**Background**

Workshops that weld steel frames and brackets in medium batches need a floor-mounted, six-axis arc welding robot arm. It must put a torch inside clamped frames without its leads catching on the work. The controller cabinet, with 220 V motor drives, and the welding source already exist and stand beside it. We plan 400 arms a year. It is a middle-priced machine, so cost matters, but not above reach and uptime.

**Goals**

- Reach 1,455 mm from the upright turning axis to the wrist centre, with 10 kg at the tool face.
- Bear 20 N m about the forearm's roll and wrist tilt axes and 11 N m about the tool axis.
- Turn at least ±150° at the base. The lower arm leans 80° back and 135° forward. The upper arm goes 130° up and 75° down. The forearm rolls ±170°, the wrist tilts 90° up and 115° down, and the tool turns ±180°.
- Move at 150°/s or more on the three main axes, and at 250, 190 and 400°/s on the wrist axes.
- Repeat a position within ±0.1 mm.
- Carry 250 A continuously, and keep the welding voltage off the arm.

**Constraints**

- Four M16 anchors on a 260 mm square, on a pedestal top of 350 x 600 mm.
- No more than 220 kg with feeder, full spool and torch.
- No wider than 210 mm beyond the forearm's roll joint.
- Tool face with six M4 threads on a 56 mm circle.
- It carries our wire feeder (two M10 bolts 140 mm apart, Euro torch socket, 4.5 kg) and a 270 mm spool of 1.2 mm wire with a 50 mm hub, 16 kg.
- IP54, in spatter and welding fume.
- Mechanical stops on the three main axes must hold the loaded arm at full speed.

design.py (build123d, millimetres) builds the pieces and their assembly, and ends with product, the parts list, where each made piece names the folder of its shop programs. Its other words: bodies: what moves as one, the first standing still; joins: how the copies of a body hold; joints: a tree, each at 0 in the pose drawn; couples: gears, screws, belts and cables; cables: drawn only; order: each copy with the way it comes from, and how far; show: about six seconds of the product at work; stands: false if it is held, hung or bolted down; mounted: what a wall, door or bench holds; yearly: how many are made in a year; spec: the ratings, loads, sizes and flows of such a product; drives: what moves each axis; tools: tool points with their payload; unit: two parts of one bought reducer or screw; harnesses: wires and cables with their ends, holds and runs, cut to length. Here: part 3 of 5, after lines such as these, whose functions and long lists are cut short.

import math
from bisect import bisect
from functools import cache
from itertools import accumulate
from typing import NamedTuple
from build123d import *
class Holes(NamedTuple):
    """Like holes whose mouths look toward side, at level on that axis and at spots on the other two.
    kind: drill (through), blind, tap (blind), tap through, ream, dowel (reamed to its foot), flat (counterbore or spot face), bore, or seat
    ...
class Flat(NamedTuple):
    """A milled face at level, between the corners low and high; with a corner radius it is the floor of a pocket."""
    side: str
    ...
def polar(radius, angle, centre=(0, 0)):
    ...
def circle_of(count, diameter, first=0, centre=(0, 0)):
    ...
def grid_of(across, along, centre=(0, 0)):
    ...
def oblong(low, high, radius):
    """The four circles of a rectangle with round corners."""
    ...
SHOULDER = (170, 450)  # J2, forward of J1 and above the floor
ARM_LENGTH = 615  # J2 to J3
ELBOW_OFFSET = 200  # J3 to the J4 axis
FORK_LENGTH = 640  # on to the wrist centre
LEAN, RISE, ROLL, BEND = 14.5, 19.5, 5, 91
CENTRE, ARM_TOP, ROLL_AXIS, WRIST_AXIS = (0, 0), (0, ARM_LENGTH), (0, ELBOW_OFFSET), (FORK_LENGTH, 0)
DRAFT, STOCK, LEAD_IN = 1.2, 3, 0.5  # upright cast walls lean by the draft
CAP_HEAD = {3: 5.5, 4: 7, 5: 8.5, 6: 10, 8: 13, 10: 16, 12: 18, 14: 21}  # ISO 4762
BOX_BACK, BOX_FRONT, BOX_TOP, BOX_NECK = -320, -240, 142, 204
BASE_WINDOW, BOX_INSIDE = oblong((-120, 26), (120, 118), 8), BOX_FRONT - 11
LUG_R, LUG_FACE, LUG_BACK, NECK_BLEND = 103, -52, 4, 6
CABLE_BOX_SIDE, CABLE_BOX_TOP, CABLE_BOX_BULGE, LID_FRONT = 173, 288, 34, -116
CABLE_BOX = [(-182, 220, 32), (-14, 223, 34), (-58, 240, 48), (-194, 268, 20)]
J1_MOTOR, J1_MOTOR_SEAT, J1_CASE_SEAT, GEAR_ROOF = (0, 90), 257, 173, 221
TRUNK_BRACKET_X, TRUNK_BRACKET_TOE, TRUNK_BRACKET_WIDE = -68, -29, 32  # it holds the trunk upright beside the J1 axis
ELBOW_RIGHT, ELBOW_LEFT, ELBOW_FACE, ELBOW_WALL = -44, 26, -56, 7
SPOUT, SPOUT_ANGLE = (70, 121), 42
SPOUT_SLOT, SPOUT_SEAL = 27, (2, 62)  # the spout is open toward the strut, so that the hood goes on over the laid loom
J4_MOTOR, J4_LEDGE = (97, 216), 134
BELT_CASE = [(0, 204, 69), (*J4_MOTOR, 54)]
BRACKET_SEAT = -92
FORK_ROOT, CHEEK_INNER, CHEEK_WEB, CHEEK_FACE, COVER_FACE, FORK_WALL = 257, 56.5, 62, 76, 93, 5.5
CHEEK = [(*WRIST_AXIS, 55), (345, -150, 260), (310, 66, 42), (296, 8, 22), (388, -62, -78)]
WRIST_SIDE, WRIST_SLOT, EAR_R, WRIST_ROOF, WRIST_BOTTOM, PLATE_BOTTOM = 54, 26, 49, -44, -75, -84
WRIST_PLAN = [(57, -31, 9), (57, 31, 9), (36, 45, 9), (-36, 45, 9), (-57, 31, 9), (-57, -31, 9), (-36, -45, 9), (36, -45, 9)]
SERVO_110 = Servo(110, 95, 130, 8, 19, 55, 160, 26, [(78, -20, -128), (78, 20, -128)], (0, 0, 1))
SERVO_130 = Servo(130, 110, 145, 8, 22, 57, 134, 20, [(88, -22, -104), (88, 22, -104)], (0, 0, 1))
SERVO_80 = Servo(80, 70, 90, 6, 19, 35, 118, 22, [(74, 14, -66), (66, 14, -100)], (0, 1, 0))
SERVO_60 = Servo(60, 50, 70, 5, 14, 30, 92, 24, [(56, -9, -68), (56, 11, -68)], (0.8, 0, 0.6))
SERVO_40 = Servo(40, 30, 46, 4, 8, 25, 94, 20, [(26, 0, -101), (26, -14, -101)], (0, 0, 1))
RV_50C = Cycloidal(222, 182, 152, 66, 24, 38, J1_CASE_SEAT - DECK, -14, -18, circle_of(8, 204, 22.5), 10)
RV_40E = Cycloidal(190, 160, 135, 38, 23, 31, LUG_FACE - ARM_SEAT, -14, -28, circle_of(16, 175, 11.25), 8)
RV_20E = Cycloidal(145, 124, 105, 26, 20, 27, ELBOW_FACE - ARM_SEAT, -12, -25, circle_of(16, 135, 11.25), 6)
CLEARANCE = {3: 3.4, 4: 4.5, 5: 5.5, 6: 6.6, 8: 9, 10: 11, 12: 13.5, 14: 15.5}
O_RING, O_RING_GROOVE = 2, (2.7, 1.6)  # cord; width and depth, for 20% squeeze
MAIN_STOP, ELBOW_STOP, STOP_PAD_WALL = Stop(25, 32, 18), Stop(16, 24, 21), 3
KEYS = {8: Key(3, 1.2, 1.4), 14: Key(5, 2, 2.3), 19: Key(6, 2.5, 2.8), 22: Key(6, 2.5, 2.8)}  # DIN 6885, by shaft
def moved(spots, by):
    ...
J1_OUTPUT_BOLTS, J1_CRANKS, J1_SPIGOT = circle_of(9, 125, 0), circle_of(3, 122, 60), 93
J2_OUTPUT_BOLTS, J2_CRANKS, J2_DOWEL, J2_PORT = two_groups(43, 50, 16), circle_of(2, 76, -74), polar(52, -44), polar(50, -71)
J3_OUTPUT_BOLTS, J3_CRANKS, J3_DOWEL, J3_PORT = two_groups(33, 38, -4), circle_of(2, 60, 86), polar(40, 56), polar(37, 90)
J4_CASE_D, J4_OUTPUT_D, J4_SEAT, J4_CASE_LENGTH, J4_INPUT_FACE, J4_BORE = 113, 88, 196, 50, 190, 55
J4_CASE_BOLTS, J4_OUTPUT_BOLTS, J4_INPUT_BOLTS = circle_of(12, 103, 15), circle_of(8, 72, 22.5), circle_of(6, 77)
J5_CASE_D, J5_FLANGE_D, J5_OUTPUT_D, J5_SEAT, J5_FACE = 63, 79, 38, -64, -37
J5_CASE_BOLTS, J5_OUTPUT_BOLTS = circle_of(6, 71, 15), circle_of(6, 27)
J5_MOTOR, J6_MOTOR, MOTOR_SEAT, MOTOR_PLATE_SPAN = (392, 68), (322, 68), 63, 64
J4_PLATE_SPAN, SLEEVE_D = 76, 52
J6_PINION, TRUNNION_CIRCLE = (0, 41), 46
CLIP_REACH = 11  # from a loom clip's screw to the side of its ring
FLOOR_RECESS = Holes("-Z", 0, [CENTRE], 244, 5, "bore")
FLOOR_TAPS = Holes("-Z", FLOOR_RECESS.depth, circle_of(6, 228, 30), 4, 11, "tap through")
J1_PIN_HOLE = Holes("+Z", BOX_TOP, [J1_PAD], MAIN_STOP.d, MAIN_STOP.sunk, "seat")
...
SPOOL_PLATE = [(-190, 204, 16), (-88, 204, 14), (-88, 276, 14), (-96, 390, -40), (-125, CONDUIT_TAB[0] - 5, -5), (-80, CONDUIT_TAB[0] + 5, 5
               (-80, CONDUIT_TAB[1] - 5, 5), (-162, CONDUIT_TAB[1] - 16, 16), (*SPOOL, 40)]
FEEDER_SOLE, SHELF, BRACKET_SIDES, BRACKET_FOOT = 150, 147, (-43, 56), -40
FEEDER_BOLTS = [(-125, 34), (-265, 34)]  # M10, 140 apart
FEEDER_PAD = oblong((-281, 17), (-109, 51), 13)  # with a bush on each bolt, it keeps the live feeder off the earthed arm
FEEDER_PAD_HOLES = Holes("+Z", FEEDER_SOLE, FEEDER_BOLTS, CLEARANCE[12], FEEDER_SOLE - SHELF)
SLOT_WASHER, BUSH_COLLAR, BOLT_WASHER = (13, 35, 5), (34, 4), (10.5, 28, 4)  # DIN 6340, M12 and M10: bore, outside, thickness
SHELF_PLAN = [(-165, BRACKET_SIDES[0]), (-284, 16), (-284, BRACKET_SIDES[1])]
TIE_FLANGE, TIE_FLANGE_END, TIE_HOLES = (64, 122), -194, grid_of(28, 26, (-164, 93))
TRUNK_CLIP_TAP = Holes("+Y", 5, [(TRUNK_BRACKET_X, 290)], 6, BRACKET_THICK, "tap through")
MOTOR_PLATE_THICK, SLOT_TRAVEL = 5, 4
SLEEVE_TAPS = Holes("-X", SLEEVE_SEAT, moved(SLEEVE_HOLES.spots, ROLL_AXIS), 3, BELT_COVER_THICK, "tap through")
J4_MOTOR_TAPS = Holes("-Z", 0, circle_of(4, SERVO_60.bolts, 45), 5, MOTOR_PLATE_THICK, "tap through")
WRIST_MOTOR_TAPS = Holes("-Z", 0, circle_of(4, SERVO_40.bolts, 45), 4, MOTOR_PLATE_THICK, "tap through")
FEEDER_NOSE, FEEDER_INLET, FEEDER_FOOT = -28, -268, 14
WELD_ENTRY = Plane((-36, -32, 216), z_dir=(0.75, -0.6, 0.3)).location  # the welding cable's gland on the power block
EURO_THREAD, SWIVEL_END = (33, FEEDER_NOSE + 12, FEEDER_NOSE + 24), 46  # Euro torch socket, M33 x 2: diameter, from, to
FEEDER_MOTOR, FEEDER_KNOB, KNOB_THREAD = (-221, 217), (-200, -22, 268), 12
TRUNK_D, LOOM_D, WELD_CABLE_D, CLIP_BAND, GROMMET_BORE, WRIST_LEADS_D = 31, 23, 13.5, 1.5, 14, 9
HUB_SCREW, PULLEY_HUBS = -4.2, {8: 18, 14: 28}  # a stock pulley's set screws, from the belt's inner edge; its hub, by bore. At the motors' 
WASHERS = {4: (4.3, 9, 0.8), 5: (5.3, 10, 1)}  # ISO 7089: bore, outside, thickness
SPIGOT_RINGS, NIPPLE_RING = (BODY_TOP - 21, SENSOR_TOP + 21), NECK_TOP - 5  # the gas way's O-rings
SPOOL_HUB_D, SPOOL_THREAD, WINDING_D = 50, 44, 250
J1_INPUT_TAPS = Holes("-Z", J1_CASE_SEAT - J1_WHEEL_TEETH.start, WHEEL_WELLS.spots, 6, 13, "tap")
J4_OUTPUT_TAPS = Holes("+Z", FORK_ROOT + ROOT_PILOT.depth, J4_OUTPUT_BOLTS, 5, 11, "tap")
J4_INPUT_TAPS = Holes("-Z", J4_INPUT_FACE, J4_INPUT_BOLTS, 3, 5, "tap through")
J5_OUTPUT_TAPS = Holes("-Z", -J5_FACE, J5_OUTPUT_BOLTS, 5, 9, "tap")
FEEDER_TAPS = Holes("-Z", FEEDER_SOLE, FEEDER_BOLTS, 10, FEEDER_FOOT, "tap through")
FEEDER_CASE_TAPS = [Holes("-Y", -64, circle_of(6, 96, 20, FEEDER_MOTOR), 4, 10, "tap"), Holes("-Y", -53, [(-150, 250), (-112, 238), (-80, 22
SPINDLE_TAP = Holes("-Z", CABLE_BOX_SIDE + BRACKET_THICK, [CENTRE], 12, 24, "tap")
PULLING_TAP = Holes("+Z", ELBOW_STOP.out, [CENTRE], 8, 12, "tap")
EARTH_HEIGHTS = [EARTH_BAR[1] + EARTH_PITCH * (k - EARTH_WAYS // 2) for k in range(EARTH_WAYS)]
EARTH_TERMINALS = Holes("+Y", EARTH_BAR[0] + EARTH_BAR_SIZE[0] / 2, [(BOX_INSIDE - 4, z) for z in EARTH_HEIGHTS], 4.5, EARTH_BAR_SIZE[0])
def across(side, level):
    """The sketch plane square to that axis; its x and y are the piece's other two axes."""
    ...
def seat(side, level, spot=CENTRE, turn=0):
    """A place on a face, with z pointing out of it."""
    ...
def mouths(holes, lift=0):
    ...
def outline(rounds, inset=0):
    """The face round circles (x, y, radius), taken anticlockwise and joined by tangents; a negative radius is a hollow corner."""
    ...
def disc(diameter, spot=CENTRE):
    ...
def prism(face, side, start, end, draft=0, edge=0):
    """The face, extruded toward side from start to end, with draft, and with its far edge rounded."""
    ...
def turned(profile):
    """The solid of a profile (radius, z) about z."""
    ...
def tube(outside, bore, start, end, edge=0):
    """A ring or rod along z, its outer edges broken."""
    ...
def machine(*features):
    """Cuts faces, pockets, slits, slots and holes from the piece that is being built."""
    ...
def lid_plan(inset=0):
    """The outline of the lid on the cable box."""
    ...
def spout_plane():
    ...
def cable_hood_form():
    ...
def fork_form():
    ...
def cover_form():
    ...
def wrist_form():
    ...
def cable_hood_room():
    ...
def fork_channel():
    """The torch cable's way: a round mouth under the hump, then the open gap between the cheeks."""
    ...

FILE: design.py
@cache
def fork_room():
    """The belt pockets in the cheeks, and the motors' room between them."""
    with BuildPart() as room:
        for side, sign, boss in (("-Y", -1, -J5_SEAT), ("+Y", 1, CHEEK_BOSS)):
            with BuildSketch() as pocket:
                add(outline(CHEEK, FORK_WALL))
                with Locations(*COVER_BOLTS):
                    Circle(5.5, mode=Mode.SUBTRACT)
            room.pending_faces.clear()
            add(prism(pocket.sketch.face(), side, sign * CHEEK_WEB, sign * (CHEEK_FACE + 25)))
            add(prism(disc(104, WRIST_AXIS), side, sign * 50, sign * (boss + STOCK)), mode=Mode.SUBTRACT)
        for plate, sign in zip(PLATE_SEATS, (-1, 1)):
            add(prism(outline(oblong(plate.low, plate.high, plate.radius), 1), plate.side, sign * 50, plate.level + sign * 2), mode=Mode.SUBTRACT)
        add(prism(disc(J5_CASE_D - 2 * STOCK, WRIST_AXIS), "+Y", -CHEEK_FACE, CHEEK_FACE))
        add(prism(outline(MOTOR_ROOM), "+Y", -54, 54))
        for (x, z), sign in ((J5_MOTOR, -1), (J6_MOTOR, 1)):  # a window for the motor's nose, a wider one to put it in by
            add(prism(outline(oblong((x - 24, z - 21), (x + 24, z + 21), 4)), "+Y", -70, 70))
            add(prism(outline(oblong((x + 4 * sign - 28, z - 21), (x + 4 * sign + 28, z + 21), 4)), "+Y", -35 - 35 * sign, 35 - 35 * sign))
    return room.part


def make_fork():
    with BuildPart() as fork:
        add(fork_form())
        add([fork_channel(), fork_room()], mode=Mode.SUBTRACT)
        machine(*FORK_CUTS, ROOT_BACK_FACE)
    return fork.part


@cache
def cover_room():
    with BuildPart() as room:
        add(prism(outline(CHEEK, COVER_WALL), "-Y", 3 - CHEEK_FACE, COVER_WALL - COVER_FACE, 6, 3))
        for spot in COVER_BOLTS:
            add(prism(disc(13, spot), "+Y", COVER_WALL - COVER_FACE - 1, 4 - CHEEK_FACE, 3), mode=Mode.SUBTRACT)
    return room.part


@cache
def make_right_cover():
    with BuildPart() as cover:
        add(cover_form())
        add(cover_room(), mode=Mode.SUBTRACT)
        machine(*COVER_CUTS)
    return cover.part


def make_left_cover():
    with BuildPart() as cover:
        add(make_right_cover())
        mirror(about=Plane.XZ, mode=Mode.REPLACE)
    return cover.part


@cache
def wrist_room():
    """The cored hollow for the wrist plate's boss and the flange's gear."""
    return turned([(0, WRIST_BOTTOM - 25), (46, WRIST_BOTTOM - 25), (45.5, CARTRIDGE_ROOF - STOCK), (34, CARTRIDGE_ROOF - STOCK), (33.5, GEAR_CEILING - STOCK),
                   (22, GEAR_CEILING - STOCK), (21, WRIST_ROOF + 20), (0, WRIST_ROOF + 20)])


def make_wrist_body():
    with BuildPart() as wrist:
        add(wrist_form())
        add(wrist_room(), mode=Mode.SUBTRACT)
        machine(*WRIST_CUTS)
    return wrist.part


# ---------------------------------------------------------------- Turned and milled pieces

def blank(piece):
    (_, start), (_, end) = piece.outside[0], piece.outside[-1]
    return turned(piece.outside + (piece.bore or [(0, start), (0, end)])[::-1])


def flank(module, count, shift, backlash):
    """One side of an involute tooth of 20 degrees, from root to tip: (radius, degrees from the tooth's middle)."""
    pressure, pitch = math.radians(20), module * count / 2
    base, root, tip = pitch * math.cos(pressure), pitch - module * (1.25 - shift), pitch + module * (1 + shift)
    half = (module * (math.pi / 2 + 2 * shift * math.tan(pressure)) - backlash) / 2 / pitch + math.tan(pressure) - pressure
    radii = [root + (tip - root) * k / 6 for k in range(7)]
    rolls = [math.acos(min(base / r, 1)) for r in radii]
    return [(r, math.degrees(half - math.tan(roll) + roll)) for r, roll in zip(radii, rolls)]


def cut_teeth(teeth):
    """Cuts the gaps of a spur gear; a tooth stands on +x."""
    side = [polar(r, 180 / teeth.count - angle) for r, angle in flank(teeth.module, teeth.count, teeth.shift, teeth.backlash)]
    other, beyond = [(x, -y) for x, y in side], teeth.tip / 2 + 1
    gap = Face(Wire([Edge.make_spline(side), Edge.make_spline(other), Edge.make_line(side[0], other[0]),
                     *Wire.make_polygon([side[-1], (beyond, side[-1][1]), (beyond, other[-1][1]), other[-1]], close=False).edges()]))
    cutter = prism(gap, "+Z", teeth.start, teeth.end)
    with PolarLocations(0, teeth.count, 180 / teeth.count):
        add(cutter, mode=Mode.SUBTRACT)


def groove_circle(teeth):
    return pulley_d(teeth) + GROOVE_D - 2 * GROOVE_DEPTH


def cut_grooves(teeth, start, end):
    """Cuts a timing pulley's grooves."""
    cutter = prism(outline([(0, 0, GROOVE_D / 2), (2, 0, GROOVE_D / 2)]), "+Z", start, end)
    with PolarLocations(groove_circle(teeth) / 2, teeth):
        add(cutter, mode=Mode.SUBTRACT)


def add_key(shaft, start, end):
    """Adds a round-ended key on a shaft's +x side."""
    r = KEYS[shaft].width / 2
    add(prism(outline([(0, z, r - 0.01) for z in (start + r, end - r)]), "+X", 0, shaft / 2 + KEYS[shaft].over))


def cut_keyway(bore, start, end):
    """Cuts a hub's keyway, toward +x."""
    with Locations((0, 0, start)):
        Box(bore / 2 + KEYS[bore].keyway, KEYS[bore].width, end - start, align=(Align.MIN, Align.CENTER, Align.MIN), mode=Mode.SUBTRACT)


def make_main_stop_pin():
    with BuildPart() as pin:
        add(blank(MAIN_STOP_PIN))
    return pin.part


def make_cable_tube():
    with BuildPart() as piece:
        add(blank(CABLE_TUBE))
        machine(TUBE_HOLES)
    return piece.part


def make_tube_liner():
    with BuildPart() as liner:
        add(blank(TUBE_LINER))
    return liner.part


def make_j1_centre_gear():
    with BuildPart() as gear:
        add(blank(J1_WHEEL))
        machine(WHEEL_WELLS, WHEEL_HOLES)
        cut_teeth(J1_WHEEL_TEETH)
    return gear.part


def make_j1_pinion():
    with BuildPart() as gear:
        add(blank(J1_PINION))
        cut_keyway(SERVO_110.shaft, 0, J1_PINION_TOP)
        cut_teeth(J1_PINION_TEETH)
    return gear.part


def make_j4_pulley():
    with BuildPart() as pulley:
        add(blank(J4_PULLEY))
        machine(J4_PULLEY_HOLES)
        cut_grooves(J4_PULLEYS[1], J4_BELT[0] - 1, J4_BELT[1] + 1)
    return pulley.part


def make_roll_sleeve():
    with BuildPart() as sleeve:
        add(blank(ROLL_SLEEVE))
        machine(SLEEVE_HOLES)
    return sleeve.part


def make_trunnion():
    with BuildPart() as trunnion:
        add(blank(TRUNNION))
        machine(TRUNNION_HOLES, CIRCLIP_GROOVE)
    return trunnion.part

def make_j6_input_shaft():
    with BuildPart() as shaft:
        add(blank(INPUT_SHAFT))
        machine(*INPUT_SHAFT_HOLES)
    return shaft.part


def make_j6_pinion_shaft():
    with BuildPart() as shaft:
        add(blank(PINION_SHAFT))
        machine(PINION_SHAFT_HOLE)
        cut_teeth(J6_PINION_TEETH)
    return shaft.part


def make_eccentric_sleeve():
    with BuildPart() as sleeve:
        add(blank(ECCENTRIC))
        machine(*ECCENTRIC_BORES, ECCENTRIC_FLAT)
    return sleeve.part


def make_j6_pulley():
    with BuildPart() as pulley:
        add(blank(J6_PULLEY))
        machine(PULLEY_PIN, PULLEY_WINDOWS)
        cut_grooves(J6_PULLEYS[1], WRIST_BELT[0] - 1, WRIST_BELT[1] + 3)
    return pulley.part


def make_j6_hollow_gear():
    with BuildPart() as gear:
        add(blank(J6_WHEEL))
        machine(J6_WHEEL_TAPS)
        cut_teeth(J6_WHEEL_TEETH)
    return gear.part


def make_tool_flange():
    with BuildPart() as flange:
        add(blank(TOOL_FLANGE))
        machine(FLANGE_WELLS, FLANGE_HOLES, TOOL_TAPS, TOOL_DOWEL, FLANGE_ZERO)
    return flange.part


def make_wrist_plate():
    with BuildPart() as plate:
        add(prism(outline(WRIST_PLAN), "+Z", PLATE_BOTTOM, WRIST_BOTTOM))
        add(prism(disc(PLATE_SPIGOT), "+Z", WRIST_BOTTOM, J6_BEARING_TOP))
        machine(FLANGE_SEAL_SEAT, FLANGE_WAY, PLATE_WELLS, PLATE_HOLES, J6_BEARING_SEAT, CLAMP_RING_TAPS, PLATE_ZERO)
    return plate.part


def make_bearing_clamp_ring():
    with BuildPart() as ring:
        add(blank(CLAMP_RING))
        machine(CLAMP_RING_HOLES)
    return ring.part


def make_torch_insulator():
    with BuildPart() as insulator:
        add(blank(INSULATOR))
        machine(*INSULATOR_HOLES)
    return insulator.part


def make_torch_ring():
    with BuildPart() as ring:
        add(blank(TORCH_RING))
        machine(*RING_CUTS)
    return ring.part


def make_torch_bar():
    with BuildPart() as bar:
        add(prism(outline(BAR_PLAN), "+X", BAR_BACK, BAR_LEDGE))
        machine(*BAR_REBATES, *BAR_HOLES, BAR_KEY, BAR_DOWEL)
    return bar.part


def make_torch_clamp():
    with BuildPart() as clamp:
        with BuildSketch(Plane.XY.offset(CLAMP_BOTTOM)):
            add(outline(CLAMP_PLAN))
            Rectangle(CLAMP_FRONT + 1, SLIT, align=(Align.MIN, Align.CENTER), mode=Mode.SUBTRACT)
        extrude(amount=CLAMP_TOP - CLAMP_BOTTOM)
        machine(*TORCH_CLAMP_CUTS)
    return clamp.part


def make_torch_bush():
    with BuildPart() as bush:
        add(blank(TORCH_BUSH))
        machine(BUSH_KEY)
    return bush.part


def make_torch_body():
    with BuildPart() as body:
        add(blank(TORCH_BODY))
        machine(*UPPER_COLLAR, *LOWER_COLLAR, BODY_TAP, BODY_KEY)
    return body.part


def make_neck_holder():
    with BuildPart() as holder:
        with BuildSketch(Plane.XY.offset(HOLDER_BOTTOM)):
            add(outline(HOLDER_PLAN))
            Rectangle(2 * NECK_TUBE, SLIT, align=(Align.MAX, Align.CENTER), mode=Mode.SUBTRACT)
        extrude(amount=HOLDER_TOP - HOLDER_BOTTOM)
        machine(*NECK_HOLDER_CUTS)
    return holder.part


def neck_tube(outside, bore, top, end):
    """A tube that follows the torch neck's bend."""
    with BuildPart() as neck:
        with BuildLine(Plane.XZ):
            FilletPolyline((0, top), (0, NECK_KNEE), polar(end, -90 - NECK_ANGLE, (0, NECK_KNEE)), radius=NECK_RADIUS)
        with BuildSketch(Plane.XY.offset(top)):
            Circle(outside / 2)
            Circle(bore / 2, mode=Mode.SUBTRACT)
        sweep()
    return neck.part


def make_torch_neck():
    with BuildPart() as neck:
        add(neck_tube(NECK_TUBE, NECK_TUBE - 2 * NECK_WALL, NECK_TOP, NECK_END))
        add(blank(Turning(NECK_MOUTH)), mode=Mode.SUBTRACT)
        machine(NECK_PIN)
    return neck.part


def make_gas_diffuser():
    with BuildPart() as diffuser:
        add(blank(DIFFUSER))
        machine(TIP_TAP, GAS_HOLES)
    return diffuser.part


def make_gas_nozzle():
    with BuildPart() as nozzle:
        add(blank(NOZZLE))
        add(tube(NOZZLE_GROOVE[0] + 3, *NOZZLE_GROOVE), mode=Mode.SUBTRACT)
    return nozzle.part


def make_feeder_insulator():
    with BuildPart() as plate:
        add(prism(outline(FEEDER_PAD), "+Z", SHELF, FEEDER_SOLE))
        machine(FEEDER_PAD_HOLES)
    return plate.part


# ---------------------------------------------------------------- Sheet pieces

def pierce(spots, diameter):
    """Round holes in the sketch that is being drawn."""
    with Locations(*spots):
        Circle(diameter / 2, mode=Mode.SUBTRACT)


def make_floor_plate():
    with BuildPart() as plate:
        with BuildSketch(Plane.XY.offset(FLOOR_RECESS.depth - FLOOR_THICK)):
            Circle(FLOOR_RECESS.d / 2 - 0.5)
            pierce(FLOOR_TAPS.spots, CLEARANCE[4])
            pierce(DRAINS, 4)
        extrude(amount=FLOOR_THICK)
    return plate.part


def make_connector_plate():
    with BuildPart() as plate:
        with BuildSketch(across("X", BOX_BACK - PANEL_THICK)):
            add(outline(CONNECTOR_PLATE))
            for middle, long in (POWER_SOCKET, SIGNAL_SOCKET):
                with Locations(middle):
                    RectangleRounded(long, SOCKET_HIGH, 2, mode=Mode.SUBTRACT)
            pierce(CONNECTOR_TAPS.spots, CLEARANCE[5])
            pierce([WELD_SOCKET], GLAND_HOLE)
            pierce(GAS_FITTINGS, FITTING_HOLE)
        extrude(amount=PANEL_THICK)
        machine(SOCKET_TAPS, EARTH_TAP, BOARD_TAPS)
    return plate.part


def make_box_side_plate():
    with BuildPart() as plate:
        with BuildSketch(across("Y", -CABLE_BOX_SIDE)):
            add(outline(CABLE_BOX, -0.5))
            pierce(BOX_BOLTS, CLEARANCE[5])
            pierce([GLAND], GLAND_HOLE)
            pierce([SPARE_PORT], FITTING_HOLE)
            pierce(SPARE_HOLES, CLEARANCE[3])
        extrude(amount=PLATE_THICK)
    return plate.part


def make_box_lid():
    with BuildPart() as plate:
        plan = lid_plan(2)
        with BuildSketch(Plane.XY.offset(CABLE_BOX_TOP)):
            add(plan)
            pierce(LID_TAPS.spots, CLEARANCE[5])
        extrude(amount=LID_THICK)
    return plate.part


def make_belt_cover():
    with BuildPart() as plate:
        with BuildSketch(across("X", SLEEVE_SEAT)):
            add(outline(BELT_CASE, 1))
            pierce([ROLL_AXIS], SLEEVE_D + 0.3)
            pierce(BELT_COVER_TAPS.spots, CLEARANCE[5])
        extrude(amount=BELT_COVER_THICK)
        machine(SLEEVE_TAPS)
    return plate.part


def make_j4_motor_plate():
    """Drawn on the motor's face; its slots tension the belt."""
    with BuildPart() as plate:
        with BuildSketch():
            Circle(J4_PLATE_ROOM.d / 2 - SLOT_TRAVEL / 2)
            pierce([CENTRE], SERVO_60.pilot + 0.3)
            with Locations(*circle_of(2, J4_PLATE_SPAN, 90)):
                SlotCenterToCenter(SLOT_TRAVEL, CLEARANCE[5], mode=Mode.SUBTRACT)
        extrude(amount=MOTOR_PLATE_THICK)
        machine(J4_MOTOR_TAPS)
    return plate.part


def make_wrist_motor_plate():
    with BuildPart() as plate:
        with BuildSketch():
            RectangleRounded(MOTOR_PLATE_SPAN + 15, SERVO_40.frame + 2, 19.5)
            pierce([CENTRE], SERVO_40.pilot + 0.3)
            with Locations(*circle_of(2, MOTOR_PLATE_SPAN)):
                SlotCenterToCenter(SLOT_TRAVEL - 1, CLEARANCE[4], mode=Mode.SUBTRACT)
        extrude(amount=MOTOR_PLATE_THICK)
        machine(WRIST_MOTOR_TAPS)
    return plate.part


def bend(plane, length, radius=BRACKET_BEND):
    """A bracket's right-angled bend about the plane's normal, from its x to its y."""
    ring = tube(2 * (radius + BRACKET_THICK), 2 * radius, 0, length)
    return plane * (ring & Solid.make_box(50, 50, length))


def spool_plate_plan():
    """The spool bracket's plate: the foot for four screws, and the tab as far as its bend."""
    low, high = CONDUIT_TAB
    with BuildSketch() as plan:
        add(outline(SPOOL_PLATE))
        with Locations((CONDUIT_FACE - BRACKET_THICK - CONDUIT_BEND, low)):
            Rectangle(CONDUIT_TAB_END - CABLE_BOX_SIDE, high - low, align=Align.MIN, mode=Mode.SUBTRACT)
        pierce(LEFT_BOX_TAPS.spots, CLEARANCE[8])
        pierce([SPOOL], CLEARANCE[12])
    return plan.sketch


def make_spool_bracket():
    with BuildPart() as bracket:
        outer, (low, high) = BRACKET_THICK + CONDUIT_BEND, CONDUIT_TAB
        add(prism(spool_plate_plan().face(), "+Y", CABLE_BOX_SIDE, CABLE_BOX_SIDE + BRACKET_THICK))
        add(bend(Plane((CONDUIT_FACE - outer, CABLE_BOX_SIDE + outer, low), (0, -1, 0), (0, 0, 1)), high - low, CONDUIT_BEND))
        with BuildSketch(across("X", CONDUIT_FACE)):
            with Locations((CABLE_BOX_SIDE + outer, low)):
                Rectangle(CONDUIT_TAB_END - CABLE_BOX_SIDE - outer, high - low, align=Align.MIN)
            pierce([CONDUIT_FOOT], FITTING_HOLE)
        extrude(amount=-BRACKET_THICK)
    return bracket.part


def make_feeder_bracket():
    with BuildPart() as bracket:
        outer, (right, left) = BRACKET_THICK + BRACKET_BEND, BRACKET_SIDES
        root = BRACKET_SEAT - outer
        with BuildSketch(across("X", BRACKET_SEAT)):
            with Locations((right, BRACKET_FOOT)):
                Rectangle(left - right, SHELF - outer - BRACKET_FOOT, align=Align.MIN)
            pierce(BRACKET_TAPS.spots, CLEARANCE[8])
        extrude(amount=-BRACKET_THICK)
        add(bend(Plane((root, left, SHELF - outer), (1, 0, 0), (0, -1, 0)), left - right))
        with BuildSketch(Plane.XY.offset(SHELF)):
            Polygon((root, left), *SHELF_PLAN[::-1], (root, right), align=None)
            with Locations(*FEEDER_BOLTS):
                SlotCenterToCenter(2 * SLOT_TRAVEL, FEEDER_PAD_HOLES.d, mode=Mode.SUBTRACT)
        extrude(amount=-BRACKET_THICK)
        add(bend(Plane((root, right, TIE_FLANGE[0]), (0, -1, 0), (0, 0, 1)), TIE_FLANGE[1] - TIE_FLANGE[0]))
        with BuildSketch(across("Y", right - BRACKET_BEND)):  # a flange with tie holes for the user's leads
            with Locations((TIE_FLANGE_END, TIE_FLANGE[0])):
                Rectangle(root - TIE_FLANGE_END, TIE_FLANGE[1] - TIE_FLANGE[0], align=Align.MIN)
            pierce(TIE_HOLES, TIE_HOLE)
        extrude(amount=BRACKET_THICK)
    return bracket.part


def trunk_bracket_upright():
    """The trunk bracket's upright leg, as far as its bend."""
    with BuildSketch() as leg:
        with Locations(*TRUNK_CLIP_TAP.spots):
            Circle(TRUNK_BRACKET_WIDE / 2)
            Rectangle(TRUNK_BRACKET_WIDE, TRUNK_CLIP_TAP.spots[0][1] - TRUNK_PAD.level - BRACKET_THICK - BRACKET_BEND, align=(Align.CENTER, Align.MAX))
    return leg.sketch


def make_trunk_bracket():
    with BuildPart() as bracket:
        outer, face = BRACKET_THICK + BRACKET_BEND, TRUNK_CLIP_TAP.level
        add(prism(trunk_bracket_upright().face(), "-Y", face, face - BRACKET_THICK))
        add(bend(Plane((TRUNK_BRACKET_X - TRUNK_BRACKET_WIDE / 2, face - outer, TRUNK_PAD.level + outer), (0, 0, -1), (1, 0, 0)), TRUNK_BRACKET_WIDE))
        with BuildSketch(Plane.XY.offset(TRUNK_PAD.level)):
            with Locations((TRUNK_BRACKET_X, TRUNK_BRACKET_TOE)):
                Rectangle(TRUNK_BRACKET_WIDE, face - outer - TRUNK_BRACKET_TOE, align=(Align.CENTER, Align.MIN))
            pierce(TRUNK_BRACKET_TAPS.spots, CLEARANCE[6])
        extrude(amount=BRACKET_THICK)
        machine(TRUNK_CLIP_TAP)
    return bracket.part


def make_encoder_board():
    with BuildPart() as board:
        with BuildSketch():
            Rectangle(*BOARD_SIZE)
            pierce(BOARD_BOLTS, 3.2)
            pierce(moved(CELL_HOLDER_PEGS, CELL_HOLDER), 2.65)
        extrude(amount=BOARD_THICK)
    return board.part


# ---------------------------------------------------------------- Bought parts, to their outer and mating sizes

def hexagon(flats, start, end, sides=6):
    return prism(Face(Wire.make_polygon(circle_of(sides, flats / math.cos(math.pi / sides), 180 / sides))), "+Z", start, end)


@cache
def make_screw(standard, d, length):
    with BuildPart() as screw:
        tip = min(0.12 * d, 0.6)
        shank = [(0, -length), (d / 2 - tip, -length), (d / 2, tip - length), (d / 2, 0)]
        if standard == "ISO4762":
            top, r = d, CAP_HEAD[d] / 2
            add(turned([*shank, (r, 0), (r, 0.9 * d), (r - 0.09 * d, d), (0, d)]))
        elif standard == "ISO7380":
            top = 0.55 * d
            add(turned([*shank, (0.95 * d, 0), (0.95 * d, 0.08 * d), (0.8 * d, 0.28 * d), (0.42 * d, top), (0, top)]))
        else:
            top = 0
            add(turned([*shank, (0, 0)]))
        key = {"ISO4762": 0.8, "ISO7380": 0.6, "ISO4026": 0.5}[standard] * d
        add(hexagon(key, top - 0.6 * key, top), mode=Mode.SUBTRACT)
    return screw.part


def make_washer(bore, outside, thick):
    return tube(outside, bore, 0, thick)


def make_pin(d, length):
    return tube(d, 0, 0, length, d / 10)


def make_dowel():
    """A locating pin with a round shank and a diamond head, whose two lands lie on y."""
    r, root = DIAMOND_D / 2, ARM_DOWELS.depth
    half = [(DIAMOND_LAND / 2, -r), (DIAMOND_WAIST / 2, 0), (DIAMOND_LAND / 2, r)]
    with BuildPart() as pin:
        add(blank(turning((0, DIAMOND_SHANK, root, DIAMOND_D, root + DIAMOND_LENGTH), edge=0.8)))
        with BuildSketch(Plane.XY.offset(root)):
            Circle(ARM_DOWELS.d)
            Polygon(*half, *((-x, -y) for x, y in half), align=None, mode=Mode.SUBTRACT)
        extrude(amount=DIAMOND_LENGTH, mode=Mode.SUBTRACT)
    return pin.part


def make_stop_pin():
    """A pull-out dowel, with a thread in its outer end."""
    with BuildPart() as pin:
        add(tube(ELBOW_STOP.d - BOND_GAP, 0, -ELBOW_STOP.sunk, ELBOW_STOP.out, 1.6))
        machine(PULLING_TAP)
    return pin.part


def make_stop_pad(stop):
    return tube(stop.d + 2 * STOP_PAD_WALL, stop.d + 0.1, 0, stop.out, 1)


def make_shoulder_bush(bore, outside, length, collar, thick):
    return blank(Turning(stepped(-length, outside, 0, collar, thick), stepped(-length, bore, thick)))


def make_circlip():
    with BuildPart() as clip:
        lugs = [polar(10.8, angle) for angle in (-24, 24)]
        with BuildSketch():
            Circle(CIRCLIP_GROOVE.d / 2)
            pierce([(0.6, 0)], 22.8)
            Rectangle(CIRCLIP_GROOVE.d, 7, align=(Align.MIN, Align.CENTER), mode=Mode.SUBTRACT)
            with Locations(*lugs):
                Circle(2.2)
            pierce(lugs, 2)
        extrude(amount=-1.2)
    return clip.part


def make_ear_cap():
    """Its flange seats on the ear's inner face, and its crown makes room for the bevel wheel."""
    face = EAR_CAP_FACE.level + EAR_CAP_FACE.depth
    with BuildPart() as cap:
        add([prism(disc(EAR_CAP_FACE.d - 1), "-Z", face, face - 4, edge=2), tube(EAR_BORE + 0.8, 0, face, face + 3)])
        machine(Holes("+Z", face + 3, [CENTRE], EAR_BORE - 3, 5.8, "flat"))
    return cap.part


def make_spout_seal():
    """Foam that is wrapped round the loom, as the hood squeezes it."""
    start, end = SPOUT_SEAL
    place = Plane(spout_plane().origin, z_dir=spout_plane().x_dir).location
    with BuildPart() as seal:
        add(cable_hood_form())
        add(cable_hood_room(), mode=Mode.INTERSECT)
        add(place * tube(110, LOOM_D, start, end), mode=Mode.INTERSECT)
        machine(HOOD_RIM._replace(low=SPOUT))
    return seal.part


def make_o_ring(bore, cord=O_RING):
    with BuildPart() as ring:
        Torus((bore + cord) / 2, cord / 2)
    return ring.part


def cut_ring_groove(bore, at, cord=O_RING):
    """Cuts the groove for an O-ring that seals a spigot in that bore."""
    wide, deep = (size * cord / O_RING for size in O_RING_GROOVE)
    add(tube(bore + 1, bore - 2 * deep, at - wide / 2, at + wide / 2), mode=Mode.SUBTRACT)


def make_lip_seal(bore, outside, width):
    """Its open side, with the lip, looks toward +z."""
    r, rim, heel = bore / 2, outside / 2, min(1.5, width / 3)
    return turned([(r + 0.6, 0), (rim, 0), (rim, width), (rim - heel, width), (rim - heel, heel), (r + 1.8, heel), (r + 1.4, width - 0.4), (r, width - 0.4), (r, width - 1.6)])


def make_bearing(bore, outside, width):
    """Inner and outer ring."""
    part = bore + (outside - bore) * 0.32
    return tube(part, bore, 0, width), tube(outside, part + 0.5, 0, width, 0.3)


def make_crossed_roller(bore, outside, width):
    """Inner and outer ring of a crossed roller or double-row bearing, locked by the vee of its tracks."""
    mid = (bore + outside) / 4
    vee = [(mid - 1, 0), (mid - 1, width / 2 - 2.5), (mid + 1.5, width / 2), (mid - 1, width / 2 + 2.5), (mid - 1, width)]
    return turned([(bore / 2, 0), *vee, (bore / 2, width)]), turned([(outside / 2, 0), (outside / 2, width), *[(r + 0.04, z) for r, z in vee[::-1]]])


def servo_flange(motor):
    return round(motor.frame / 10) + 1


def rotor_profile(motor, gap=0):
    """From the encoder's disc, over the brake's disc and the magnets, to the front bearing."""
    f, body, journal = motor.frame, motor.body, motor.shaft + 3 + gap / 10
    disc_at, brake_at = -body - motor.cap / 2, -0.9 * body
    return stepped(disc_at - 1 - gap, 0.4 * f + 2 * gap, disc_at + 1 + gap, journal, brake_at - gap, 0.56 * f + 2 * gap, brake_at + 4 + gap, journal,
                   -0.68 * body - gap, 0.46 * f + 2 * gap, -0.16 * body + gap, journal, motor.reach // 8 + 1)


def make_servo_case(motor):
    """Flange, finned stator, brake, encoder cap and sockets. The flange's face is z = 0 and the shaft points to +z."""
    f, large, sealed = motor.frame, motor.frame >= 80, motor.frame >= 60
    with BuildPart() as case:
        with BuildSketch():
            RectangleRounded(f, f, f / 12)
            Circle(motor.bolts / 2 + 1.35 * motor.screw, mode=Mode.INTERSECT)
            pierce(circle_of(4, motor.bolts, 45), CLEARANCE[motor.screw])
        extrude(amount=-servo_flange(motor))
        with BuildSketch(Plane.XY.offset(-servo_flange(motor))):
            Rectangle(f - 1, f - 1)
            with PolarLocations(motor.bolts / 2 + 10, 4, 45):
                SlotCenterToCenter(20, CAP_HEAD[motor.screw] + 2 + 6 * large, mode=Mode.SUBTRACT)
            Circle(motor.bolts / 2 + 0.9 * motor.screw, mode=Mode.INTERSECT)
            with PolarLocations(f / 2, 4), GridLocations(0, 0.42 * f, 1, 2):
                Rectangle(f / 16, f / 14, mode=Mode.SUBTRACT)
        extrude(amount=servo_flange(motor) - motor.body)
        add(tube(motor.pilot - 0.03, 0, 0, motor.reach // 8 - 0.5, 0.4))
        if sealed:
            add(prism(disc(0.68 * f), "-Z", -motor.body, -motor.body - motor.cap, 3, 4))
            add([prism(disc(f / 15, spot), "-Z", -motor.body, -motor.body - f / 30, edge=0.5) for spot in circle_of(4, 0.86 * f)])  # the end shield's screws
            for mouth, size in zip(motor.sockets, (21, 15)):
                elbow = Vector(mouth) - Vector(motor.aim) * 16
                with Locations(Plane(mouth, z_dir=motor.aim)):
                    Cylinder(size / 2, 27, align=(Align.CENTER, Align.CENTER, Align.MAX))
                with Locations((f / 2 - 5, elbow.Y, elbow.Z)):
                    Box(elbow.X - f / 2 + 5, size - 3, size - 3, align=(Align.MIN, Align.CENTER, Align.CENTER))
        else:
            add(prism(outline([(*corner, 3) for corner in circle_of(8, 0.94 * f - 6, 22.5)]), "-Z", -motor.body, -motor.body - motor.cap, edge=1.5))
            x, y, z = (Vector(motor.sockets[0]) + Vector(motor.sockets[1])) / 2
            with Locations((x + 5, y, z)):
                Box(17, 0.3 * f + 12, 11, align=(Align.MAX, Align.CENTER, Align.MAX))
            machine(Holes("+Z", -motor.body, circle_of(4, motor.bolts, 45), CAP_HEAD[motor.screw] + 1, motor.cap))
        add(blank(Turning(rotor_profile(motor, 0.5))), mode=Mode.SUBTRACT)
    return case.part


def make_servo_rotor(motor):
    """Rotor and keyed shaft; the large ones have a tapped end."""
    with BuildPart() as rotor:
        add(blank(Turning(rotor_profile(motor))))
        add(tube(motor.shaft - 0.02, 0, 0, motor.reach, 0.5))
        if motor.frame >= 80:
            add_key(motor.shaft, 11, motor.reach - 3)
            machine(shaft_end_tap(motor))
        else:
            add_key(motor.shaft, 8, motor.reach - 1)
    return rotor.part


def shaft_end_tap(motor):
    return Holes("+Z", motor.reach, [CENTRE], 6, 18, "tap")


def carrier_profile(unit, gap=0):
    """The carrier's outside, with the two main bearings that hold it in the case."""
    d = unit.output + 2 * gap - 0.04
    return stepped(unit.back, d - 6, unit.spigot, d, unit.spigot + 3 - gap, d + 10, unit.spigot + 12 + gap, d, unit.nose - 14 - gap, d + 10, unit.nose - 5 + gap, d, unit.face)


def make_cycloidal_case(unit):
    with BuildPart() as case:
        wide, deep = O_RING_GROOVE
        seat_d = unit.pilot - 0.04
        add(blank(Turning(eased(stepped(unit.spigot, seat_d, -5 - wide / 2, unit.pilot - 2 * deep, -5 + wide / 2, seat_d, 0, unit.flange, unit.thick, unit.pilot, unit.nose), 0.6))))
        add(blank(Turning(carrier_profile(unit, 0.04))), mode=Mode.SUBTRACT)
        machine(Holes("+Z", unit.thick, unit.case_bolts, CLEARANCE[unit.case_screw], unit.thick))
    return case.part

def carrier_taps(unit):
    bolts, d = {RV_50C.flange: (J1_OUTPUT_BOLTS, 10), RV_40E.flange: (J2_OUTPUT_BOLTS, 14), RV_20E.flange: (J3_OUTPUT_BOLTS, 10)}[unit.flange]
    return Holes("+Z", unit.face, bolts, d, d + 10, "tap")


def make_cycloidal_carrier(unit, cranks, dowel=None):
    """The output, with the cranks and lobed discs inside it. Grease passes along the cranks, to their gears' pocket or to the hollow unit's bore."""
    with BuildPart() as carrier:
        add(blank(Turning(eased(carrier_profile(unit), 0.6), stepped(unit.back, unit.bore, unit.face))))
        machine(carrier_taps(unit))
        groove = face_ring_bore(unit) + O_RING
        add(tube(groove + O_RING_GROOVE[0], groove - O_RING_GROOVE[0], unit.face - O_RING_GROOVE[1], unit.face), mode=Mode.SUBTRACT)
        if dowel:
            machine(Holes("+Z", unit.face, [dowel], ARM_DOWELS.d, 10, "flat"), Holes("+Z", unit.face, cranks, 12, unit.face - unit.back))
            add(prism(outline([(*crank, unit.bore / 2 + 0.5) for crank in cranks]), "+Z", unit.face - 8, unit.face), mode=Mode.SUBTRACT)
        else:
            machine(Holes("-Z", unit.back, cranks, 12, 34), Holes("-Z", 14, [CENTRE], unit.output - 16, 4))
            add(tube(J1_SPIGOT - 0.04, unit.bore, unit.face - 1, unit.face + 4, 0.5))
            add(blank(Turning(j1_input_profile(0.04))), mode=Mode.SUBTRACT)
    return carrier.part


def face_ring_bore(unit):
    """The output's O-ring lies round all that holds grease."""
    return J1_SPIGOT + 7 if unit == RV_50C else unit.output - 11


def j1_input_profile(gap=0):
    face = J1_CASE_SEAT - J1_WHEEL_TEETH.start
    return stepped(face - 5, WHEEL_BORE - 0.03, face, 96 + 2 * gap, -8 - gap, 104 + 2 * gap, gap, 96 + 2 * gap, 8 + gap)


def make_j1_input_sleeve():
    with BuildPart() as sleeve:
        profile = j1_input_profile()
        add(blank(Turning(profile, stepped(profile[0][1], 64, profile[-1][1]))))
        machine(J1_INPUT_TAPS)
    return sleeve.part


def make_input_gear(motor, unit, end):
    """A reducer's hardened input gear, on the motor's shaft and key; drawn from the motor's face."""
    with BuildPart() as gear:
        start = motor.reach // 8 + 1
        add(blank(turning((start, motor.shaft + 13, motor.reach + 2, unit.bore - 0.6, end), (motor.shaft, motor.reach + 0.5, CLEARANCE[6], end - 7, 11), 0.5)))
        cut_keyway(motor.shaft, 0, motor.reach)
    return gear.part


def make_j4_reducer():
    """Case, output and hollow wave generator of the large-bore strain wave unit."""
    front, face = J4_SEAT + J4_CASE_LENGTH, J4_OUTPUT_TAPS.level

    def output_side(gap):
        return stepped(J4_SEAT + 8 - gap, 80 + 2 * gap, front - 20 - gap, J4_OUTPUT_D + 2 * gap - 0.04, front - 14 - gap, 94 + 2 * gap, front - 6 + gap, J4_OUTPUT_D + 2 * gap - 0.04, face)

    def cam_side(gap):
        return stepped(J4_INPUT_FACE, 86, J4_INPUT_FACE + 5, 64 + 2 * gap, J4_SEAT + 9 - gap, 77 + 2 * gap, J4_SEAT + 21 + gap, 64 + 2 * gap, front - 12 + gap)

    with BuildPart() as case:
        add(tube(J4_CASE_D - 0.04, 64.1, J4_SEAT, front, 0.6))
        add(blank(Turning(output_side(0.04))), mode=Mode.SUBTRACT)
        machine(Holes("+Z", front, J4_CASE_BOLTS, CLEARANCE[5], J4_CASE_LENGTH))
    with BuildPart() as output:
        add(blank(Turning(eased(output_side(0), 0.4), stepped(J4_SEAT + 8, J4_BORE + 1, face))))
        add([blank(Turning(cam_side(0.05))), tube(77.1, 0, J4_SEAT, J4_SEAT + 28)], mode=Mode.SUBTRACT)
        machine(J4_OUTPUT_TAPS)
    with BuildPart() as cam:
        add(blank(Turning(cam_side(0), stepped(J4_INPUT_FACE, J4_BORE + 5, J4_INPUT_FACE + 3.5, J4_BORE, front - 12))))
        machine(J4_INPUT_TAPS)
    return case.part, output.part, cam.part


def make_j5_reducer():
    """Case, output and input shaft of the size 17 strain wave unit; z runs out through the right cheek."""
    face, flange = -J5_FACE, -J5_SEAT

    def output_side(gap):
        return stepped(face, J5_OUTPUT_D + 2 * gap - 0.03, face + 6 - gap, 48 + 2 * gap, face + 12 + gap, 44 + 2 * gap, flange + 3 + gap)

    with BuildPart() as case:
        add(blank(turning((face + 3, J5_CASE_D - 0.03, flange, J5_FLANGE_D, flange + 6, 40, flange + 7.5), (10.06,), 0.4)))
        add(blank(Turning(output_side(0.04))), mode=Mode.SUBTRACT)
        machine(Holes("+Z", flange + 6, J5_CASE_BOLTS, CLEARANCE[4], 6))
    with BuildPart() as output:
        add(blank(Turning(eased(output_side(0), 0.3))))
        machine(Holes("+Z", flange + 3, [CENTRE], 42, 15, "flat"), J5_OUTPUT_TAPS)
    with BuildPart() as cam:
        add(blank(turning((flange - 6, 41.9, flange + 2.9, 10, flange + 8, 7.98, WRIST_BELT[1] + 2))))
        add_key(8, flange + 8.2, WRIST_BELT[1] + 1.2)
    return case.part, output.part, cam.part


def make_stock_pulley(teeth, bore, width):
    """A flanged pulley with a keyway and two set screws; the belt's inner edge is z = 0."""
    with BuildPart() as pulley:
        d = pulley_d(teeth)
        add(blank(Turning(stepped(-7, PULLEY_HUBS[bore], -1.4, d + 4, -0.4, d, width + 0.4, d + 4, width + 1.4), stepped(-7, bore, width + 1.4))))
        cut_grooves(teeth, -0.4, width + 0.4)
        cut_keyway(bore, -7, width + 1.4)
        machine(*hub_taps(bore))
    return pulley.part


def hub_taps(bore):
    hub = PULLEY_HUBS[bore]
    return [Holes(side, hub / 2, [(0, HUB_SCREW)], 3, (hub - bore) / 2 + 1, "tap through") for side in ("+X", "+Y")]


def make_belt(centres, teeth, side, start, end):
    rounds = [(*centre, pulley_d(count) / 2) for centre, count in zip(centres, teeth)]
    with BuildPart() as belt:
        add(prism(outline(rounds, -BELT_BACK), side, start, end))
        add(prism(outline(rounds, -0.02), side, start, end), mode=Mode.SUBTRACT)
    return belt.part


def make_bevel_gear(count, mate, thrust_face, pin):
    """A straight bevel gear; its cone's apex is the origin and its hub points to +z."""
    cone, r = math.atan2(count, mate), BEVEL_MODULE * count / 2
    sin, cos = math.sin(cone), math.cos(cone)
    heel, toe = r / math.tan(cone), 1 - BEVEL_FACE * sin / r

    def on_back_cone(height):
        return r + height * cos, heel - height * sin

    tooth = [(on_back_cone(radius - r / cos), angle / cos) for radius, angle in flank(BEVEL_MODULE, count / cos, 0, J6_THINNING)[::2]]
    rim = [(*polar(radius / z, 360 * k / count + sign * angle), 1) for k in range(count) for sign in (-1, 1) for (radius, z), angle in tooth[::-sign]]
    tip, root = on_back_cone(1.3 * BEVEL_MODULE), on_back_cone(-1.6 * BEVEL_MODULE)
    with BuildPart() as gear:
        add(Solid.make_loft([Wire.make_polygon([Vector(p) * z for p in rim]) for z in (0.4 * heel, 1.3 * heel)], ruled=True))
        add(turned([(0, root[1] * toe), (root[0] * toe, root[1] * toe), (tip[0] * toe, tip[1] * toe), tip, root, (0, root[1])]), mode=Mode.INTERSECT)
        add(blank(Turning(stepped(root[1] - 0.1, BEVEL_HUB, MOUNTING - 0.5, thrust_face, MOUNTING))))
        machine(Holes("+Z", MOUNTING, [CENTRE], 8, MOUNTING), pin)
    return gear.part


def make_loom_clip(bore):
    """A rubber-lined P-clip: its screw is at the origin, its ring lies toward +x and the loom runs along y."""
    with BuildPart() as clip:
        r = bore / 2 + CLIP_BAND
        with BuildSketch(Plane.XZ):
            with Locations((CLIP_REACH + bore / 2, r)):
                Circle(r)
            with Locations((-7, 0)):
                Rectangle(7 + CLIP_REACH + bore / 2, 2, align=Align.MIN)
            pierce([(CLIP_REACH + bore / 2, r)], bore)
        extrude(amount=7.5, both=True)
        machine(Holes("+Z", 2, [CENTRE], 6.4, 2))
    return clip.part


def make_saddle_clamp():
    with BuildPart() as clamp:
        with BuildSketch(Plane.XZ):
            with Locations((0, WELD_CABLE_D / 2 + 1)):
                Circle(WELD_CABLE_D / 2 + 2.5)
            Rectangle(WELD_CABLE_D + 5, WELD_CABLE_D / 2 + 1, align=(Align.CENTER, Align.MIN))
            Rectangle(SADDLE_SPAN + 12, 2.5, align=(Align.CENTER, Align.MIN))
            split(bisect_by=Plane.ZX)
            pierce([(0, WELD_CABLE_D / 2 + 1)], WELD_CABLE_D)
        extrude(amount=10, both=True)
        machine(Holes("+Z", 2.5, circle_of(2, SADDLE_SPAN), CLEARANCE[5], 2.5))
    return clamp.part


def make_spacer_post(d, length, stud):
    with BuildPart() as post:
        add([hexagon(CAP_HEAD[d], 0, length), tube(d, 0, -stud, 1, 0.3)])
        machine(post_tap(d, length))
    return post.part


def post_tap(d, length):
    return Holes("+Z", length, [CENTRE], d, 2 * d, "tap through")


def make_grommet(hole, wall, *bore):
    """It sits in a wall from z = -wall to 0."""
    return blank(turning((-wall - 2, hole + 2, -wall, hole, 0, hole + 5, 2), bore, 0.5))


def make_tube_boot():
    """Its bead snaps in under the liner's rim, and its lip wipes the trunk's greased sleeve: dust and spray stay out of the base"""
    rim, bead, lip, top = LINER_RIM / 2, LINER_NECK[0] / 2, TRUNK_D / 2, TUBE_TOP + RIM_HIGH
    return turned([(bead, TUBE_TOP), (rim + 2, TUBE_TOP), (rim + 2, top + 1.5), (rim - 2, top + 1.5), (lip + 1, top + 11), (lip, top + 10), (rim - 2.5, top), (rim, top),
                   (rim, LINER_NECK[1]), (bead, LINER_NECK[1])])


def make_blanking_plug(hole):
    return blank(turning((-8, hole + 0.4, 0, hole + 4, 2)))


def make_bulkhead(thread, flats, out, stem, bore, floor=0):
    """A gland, socket or fitting that a nut holds in a plate: hexagon and dome on z > 0, threaded stem below."""
    with BuildPart() as fitting:
        add([hexagon(flats, 0, 5), prism(disc(flats - 2), "+Z", 4, out, edge=flats / 7), tube(thread, 0, -stem, 1, 0.5)])
        machine(Holes("+Z", out, [CENTRE], bore, out + stem - floor))
    return fitting.part


def make_nut(thread, flats, high=5):
    with BuildPart() as nut:
        add(hexagon(flats, 0, high))
        machine(Holes("+Z", high, [CENTRE], thread, high))
    return nut.part


def make_earth_bar():
    """A terminal bar, with a way and a clamping screw for each wire."""
    (y, z), (wide, long, high) = EARTH_BAR, EARTH_BAR_SIZE
    top = BOX_INSIDE - high
    with BuildPart() as bar:
        add(prism(outline(oblong((y - wide / 2, z - long / 2), (y + wide / 2, z + long / 2), 0.5)), "-X", BOX_INSIDE, top))
        add([prism(disc(6, (y, height)), "-X", top, top - 3, edge=1) for height in EARTH_HEIGHTS])
        machine(EARTH_TERMINALS, Holes("-X", top, BASE_EARTH_TAPS.spots, CLEARANCE[4], high))
    return bar.part


def make_panel_socket(long):
    """A heavy-duty bulkhead housing with its insert; the plate's outer face is z = 0."""
    with BuildPart() as socket:
        with BuildSketch():
            RectangleRounded(long + 28, SOCKET_HIGH + 8, 4)
            pierce(grid_of(long + 18, 32), CLEARANCE[4])
        extrude(amount=4)
        with BuildSketch(Plane.XY.offset(-15)):
            RectangleRounded(long - 1, SOCKET_HIGH - 1, 3)
        extrude(amount=43)
        with BuildSketch(Plane.XY.offset(28)):
            RectangleRounded(long - 7, SOCKET_HIGH - 7, 2)
        extrude(amount=-12, mode=Mode.SUBTRACT)
    return socket.part


def make_wire_feeder():
    """Foot, frame, pancake motor and gear case on the right, four rolls on the left, inlet behind, power block in front."""
    with BuildPart() as feeder:
        add(prism(outline(FEEDER_PAD, 3), "+Z", FEEDER_SOLE, FEEDER_SOLE + FEEDER_FOOT))
        add(prism(outline([(-190, 160, 8), (-68, 164, 8), (-68, 240, 8), (-246, 252, 8), (-246, 192, 8)]), "+Y", -12, 24))
        add(prism(outline([(-216, 218, 46), (-100, 196, 30), (-76, 230, 10), (-160, 256, 10)]), "-Y", -10, -50, 2, 4))
        add(prism(disc(96, FEEDER_MOTOR), "-Y", -44, -62, edge=2))
        add(prism(disc(88, FEEDER_MOTOR), "-Y", -60, -78, 4, 6))
        add([prism(disc(8, spot), "-Y", -40, taps.level) for taps in FEEDER_CASE_TAPS for spot in taps.spots])
        add(prism(disc(8, FEEDER_KNOB[:2]), "+Z", 240, FEEDER_KNOB[2] + KNOB_THREAD))  # the stud of the rolls' pressure knob
        for spot in grid_of(62, 31, (-150, ELBOW_OFFSET + 4)):
            add(prism(disc(30, spot), "+Y", 20, 38, edge=1))
        add(prism(disc(18, ROLL_AXIS), "-X", -240, FEEDER_INLET, edge=2))
        add(prism(outline(oblong((-22, 178), (22, 226), 8)), "+X", -70, FEEDER_NOSE, edge=3))
        add(prism(outline(oblong((-20, 140), (18, 182), 5)), "+X", -60, -30, edge=2))  # gas valve and its coil
        add(prism(disc(26, (-45, 156)), "-Y", -18, -46, edge=3))
        add(WELD_ENTRY * tube(34, 0, -30, 0))
        add(WELD_ENTRY * blank(Turning(stepped(-24, 20, -11, 25, 0))), mode=Mode.SUBTRACT)
        d, start, mouth = EURO_THREAD
        add(seat("+X", 0, ROLL_AXIS) * blank(Turning(stepped(FEEDER_NOSE, d - 4, start, d, mouth))))
        machine(FEEDER_TAPS, *FEEDER_CASE_TAPS, Holes("+X", mouth, [ROLL_AXIS], 4, mouth - FEEDER_INLET))
    return feeder.part


def make_feeder_knob():
    with BuildPart() as knob:
        add(tube(22, 0, 0, 22, 3))
        machine(Holes("-Z", 0, [CENTRE], 8, KNOB_THREAD + 2, "tap"))
    return knob.part


def make_torch_swivel():
    """The torch cable's Euro plug with its union nut, and the end that turns in it, with sliding contacts and a gas seal."""
    d, start, mouth = EURO_THREAD
    nose = SWIVEL_END - 12

    def turning_side(gap):
        return stepped(6 - gap, 20 + 2 * gap, 14 - gap, 26 + 2 * gap, 26 + gap, 20 + 2 * gap, nose + 0.5, 28, SWIVEL_END)

    with BuildPart() as plug:
        add(blank(turning((start + 3, 44, mouth + 12, 34, nose), (d, mouth, 4), 0.5)))
        add(blank(Turning(turning_side(0.05))), mode=Mode.SUBTRACT)
    return plug.part, blank(Turning(turning_side(0), stepped(6, 4, SWIVEL_END)))


def make_torch_cable_end():
    """The torch cable's moulded end: a brass spigot with the neck liner's seat, and the gas way beside it. Without its boot it passes the wrist's leads in the roll sleeve."""
    with BuildPart() as plug:
        foot, top = BODY_TOP - SPIGOT_LENGTH, CABLE_END_TOP
        add(blank(turning((foot, SPIGOT_D - 0.03, BODY_TOP, CABLE_END_D, top), (LINER_D + 0.1, LINER_TOP, 2), 0.5)))
        machine(Holes("+Z", top, [(4.1, 0)], 3, top - foot))
        cut_ring_groove(SPIGOT_D, SPIGOT_RINGS[0])
    return plug.part


def make_collision_sensor():
    """Current, gas and wire pass through its copper stem, whose nipple reaches into the neck. The housing is insulated from the stem."""
    with BuildPart() as sensor:
        neck_bore, top = NECK_TUBE - 2 * NECK_WALL, SENSOR_TOP + SPIGOT_LENGTH
        add(hexagon(46, SENSOR_BOTTOM, SENSOR_TOP, 8))
        add(tube(51, 0, SENSOR_BOTTOM, SENSOR_TOP, 3), mode=Mode.INTERSECT)
        add(blank(turning((NECK_TOP - 8, neck_bore - 0.25, NECK_TOP, NECK_TUBE - 0.03, HOLDER_TOP, 20, SENSOR_TOP, SPIGOT_D - 0.03, top))))
        add(prism(outline(oblong((-10, SENSOR_BOTTOM + 2), (10, SENSOR_TOP - 2), 3)), "+X", 20, 30, edge=2))  # the switch's box
        add(prism(disc(PEG_D, (0, HOLDER_TOP - 3)), "+Y", 4, PEG_END))
        screw = BODY_TAP.spots[0][1]
        machine(Holes("+Z", top, [CENTRE], 5, 120), Flat("-Y", SHAFT_FLAT - SPIGOT_D / 2, (-6, screw - 3.5), (6, screw + 3.5), 1))
        cut_ring_groove(SPIGOT_D, SPIGOT_RINGS[1])
        cut_ring_groove(neck_bore, NIPPLE_RING, 1)
    return sensor.part


def make_sensor_bellows():
    folds = [(r, SENSOR_BOTTOM - down) for r, down in ((20.5, 0), (20.5, 11), (15, 15), (18, 19), (13.5, 23), (16, 27), (12.5, 31))]
    return turned([(10, HOLDER_TOP), (12.5, HOLDER_TOP), *folds[::-1], (10, SENSOR_BOTTOM)])


def make_spool_holder():
    """Spindle, braked hub and its nut; z is the robot's y."""
    far = SPOOL_NEAR + SPOOL_WIDE

    def spindle_side(gap):
        return stepped(SPINDLE_TAP.level, 44, SPINDLE_TAP.level + 4, 24 + 2 * gap, far - 10 - gap, 32 + 2 * gap, far + gap)

    with BuildPart() as spindle:
        add(blank(Turning(spindle_side(0))))
        machine(SPINDLE_TAP)
    with BuildPart() as hub:
        add(blank(turning((SPINDLE_TAP.level + 4.05, 110, SPOOL_NEAR, SPOOL_HUB_D, far - 1, SPOOL_THREAD, far + 16), edge=0.8)))
        add(blank(Turning(spindle_side(0.05))), mode=Mode.SUBTRACT)
    return spindle.part, hub.part, tube(76, SPOOL_THREAD, far, far + 14, 2)


def make_wire_spool():
    """A D270 spool, part full."""
    far = SPOOL_NEAR + SPOOL_WIDE
    return blank(turning((SPOOL_NEAR, SPOOL_D, SPOOL_NEAR + 5, WINDING_D, far - 5, SPOOL_D, far), (SPOOL_HUB_D + 0.5,), 1))


# ---------------------------------------------------------------- Where the links and units stand

GROUND = Rot(0, 0, -90)
LOWER = GROUND * Pos(SHOULDER[0], 0, SHOULDER[1]) * Rot(0, -LEAN, 0)
ELBOW = LOWER * Pos(0, 0, ARM_LENGTH) * Rot(0, LEAN - RISE, 0)
FORK = ELBOW * Pos(0, 0, ELBOW_OFFSET) * Rot(ROLL, 0, 0)
WRIST = FORK * Pos(FORK_LENGTH, 0, 0) * Rot(0, BEND - 90, 0)
TIP = WRIST * Pos(0, 0, NECK_KNEE) * Rot(0, 180 + NECK_ANGLE, 0)

J1_UNIT = GROUND * seat("-Z", J1_CASE_SEAT)
J2_UNIT, J2_OUTPUT = GROUND * seat("-Y", LUG_FACE, SHOULDER), LOWER * seat("-Y", LUG_FACE)
J3_UNIT, J3_OUTPUT = ELBOW * seat("-Y", ELBOW_FACE), LOWER * seat("-Y", ELBOW_FACE, ARM_TOP)
J4_UNIT, J4_OUTPUT = ELBOW * seat("+X", 0, ROLL_AXIS), FORK * seat("+X", 0)
J5_UNIT, J5_OUTPUT = FORK * seat("-Y", 0, WRIST_AXIS), WRIST * seat("-Y", 0)
J6_INPUT = WRIST * seat("+Y", 0, CENTRE, 180 / BEVEL_TEETH[0])
J6_UPRIGHT = WRIST * seat("+Z", 0, J6_PINION, 90)
BEVEL_PINION, BEVEL_WHEEL = J6_INPUT * Pos(0, 0, J6_PINION[1]), J6_UPRIGHT * Rot(180, 0, 0)
ECCENTRIC_AXIS = WRIST * Pos(*ECCENTRIC_SEAT.spots[0])
MOTOR = {1: GROUND * seat("-Z", J1_MOTOR_SEAT, J1_MOTOR, 180), 2: GROUND * seat("-Y", LUG_BACK, SHOULDER, 180),
         3: ELBOW * seat("-Y", J3_MOTOR_SEAT, CENTRE, J3_MOTOR_TURN), 4: ELBOW * seat("-X", J4_LEDGE, J4_MOTOR, 90),
         5: FORK * seat("-Y", -MOTOR_SEAT, J5_MOTOR, 180), 6: FORK * seat("+Y", MOTOR_SEAT, J6_MOTOR)}
SERVO = {1: SERVO_110, 2: SERVO_130, 3: SERVO_80, 4: SERVO_60, 5: SERVO_40, 6: SERVO_40}
INPUT_GEAR_END = {2: 94, 3: 100}
MOTOR_PULLEY = {4: MOTOR[4] * Pos(0, 0, J4_LEDGE - J4_BELT[1]), **{n: MOTOR[n] * Pos(0, 0, WRIST_BELT[0] - MOTOR_SEAT) for n in (5, 6)}}
J5_PULLEY = J5_UNIT * Pos(0, 0, WRIST_BELT[0])
SPOOL_AXIS = GROUND * seat("+Y", 0, SPOOL)
BOARD = GROUND * seat("+X", BOX_BACK + BOARD_STANDOFF, BOARD_MIDDLE)


def on(frame, holes, lift=0):
    """Places over the mouths of holes."""
    return [frame * place for place in mouths(holes, lift)]


def over(places, lift):
    return [place * Pos(0, 0, lift) for place in places]


def round_about(frame, spots, level):
    return [frame * Pos(*spot, level) for spot in spots]


def behind(places, wall):
    """Places for nuts on the far side of a wall."""
    return [place * Pos(0, 0, -wall) * Rot(180, 0, 0) for place in places]


def motor_screws(n):
    return behind(round_about(MOTOR[n], circle_of(4, SERVO[n].bolts, 45), 0), servo_flange(SERVO[n]))


def in_hub(pulley, shaft, length):
    """A pulley's set screws, which take the play out of its key: one bears on the key, one on the shaft."""
    return [pulley * seat(side, shaft / 2 + over + length, (0, HUB_SCREW)) for side, over in (("+X", KEYS[shaft].over), ("+Y", 0))]


def on_plate(*spots):
    return [GROUND * seat("-X", BOX_BACK - PANEL_THICK, spot) for spot in spots]


MAIN_PADS, ELBOW_PADS = on(GROUND, J1_PIN_HOLE) + on(LOWER, J2_PIN_HOLE), on(ELBOW, J3_PIN_HOLES)
DOWELS = [place * Rot(0, 0, -math.degrees(math.atan2(z, x))) for place, (x, z) in zip(on(LOWER, ARM_DOWELS, -ARM_DOWELS.depth), (J2_DOWEL, J3_DOWEL))]
FEEDER_WASHERS = on(ELBOW, FEEDER_TAPS, FEEDER_PAD_HOLES.depth + BRACKET_THICK)
FEEDER_BUSHES, TORCH_WASHERS = over(FEEDER_WASHERS, SLOT_WASHER[2]), on(WRIST, RING_HOLES, SLEEVE_COLLAR[1])
BOLT_WASHERS = over(FEEDER_BUSHES, BUSH_COLLAR[1])
BONDS = on(GROUND, TURRET_EARTH_TAP) + on(LOWER, ARM_EARTH_TAP) + on(ELBOW, ELBOW_EARTH_TAP) + on(FORK, FORK_EARTH_TAP)
BOND_SCREWS = over(BONDS, EARTH_WASHER)
BAR_WASHERS = on(GROUND, BASE_EARTH_TAPS, EARTH_BAR_SIZE[2])
SLOT_WASHERS = {4: on(FORK, J5_PLATE_TAPS, MOTOR_PLATE_THICK) + on(FORK, J6_PLATE_TAPS, MOTOR_PLATE_THICK), 5: on(ELBOW, J4_PLATE_TAPS, MOTOR_PLATE_THICK)}
SLOT_SCREWS = {d: over(places, WASHERS[d][2]) for d, places in SLOT_WASHERS.items()}
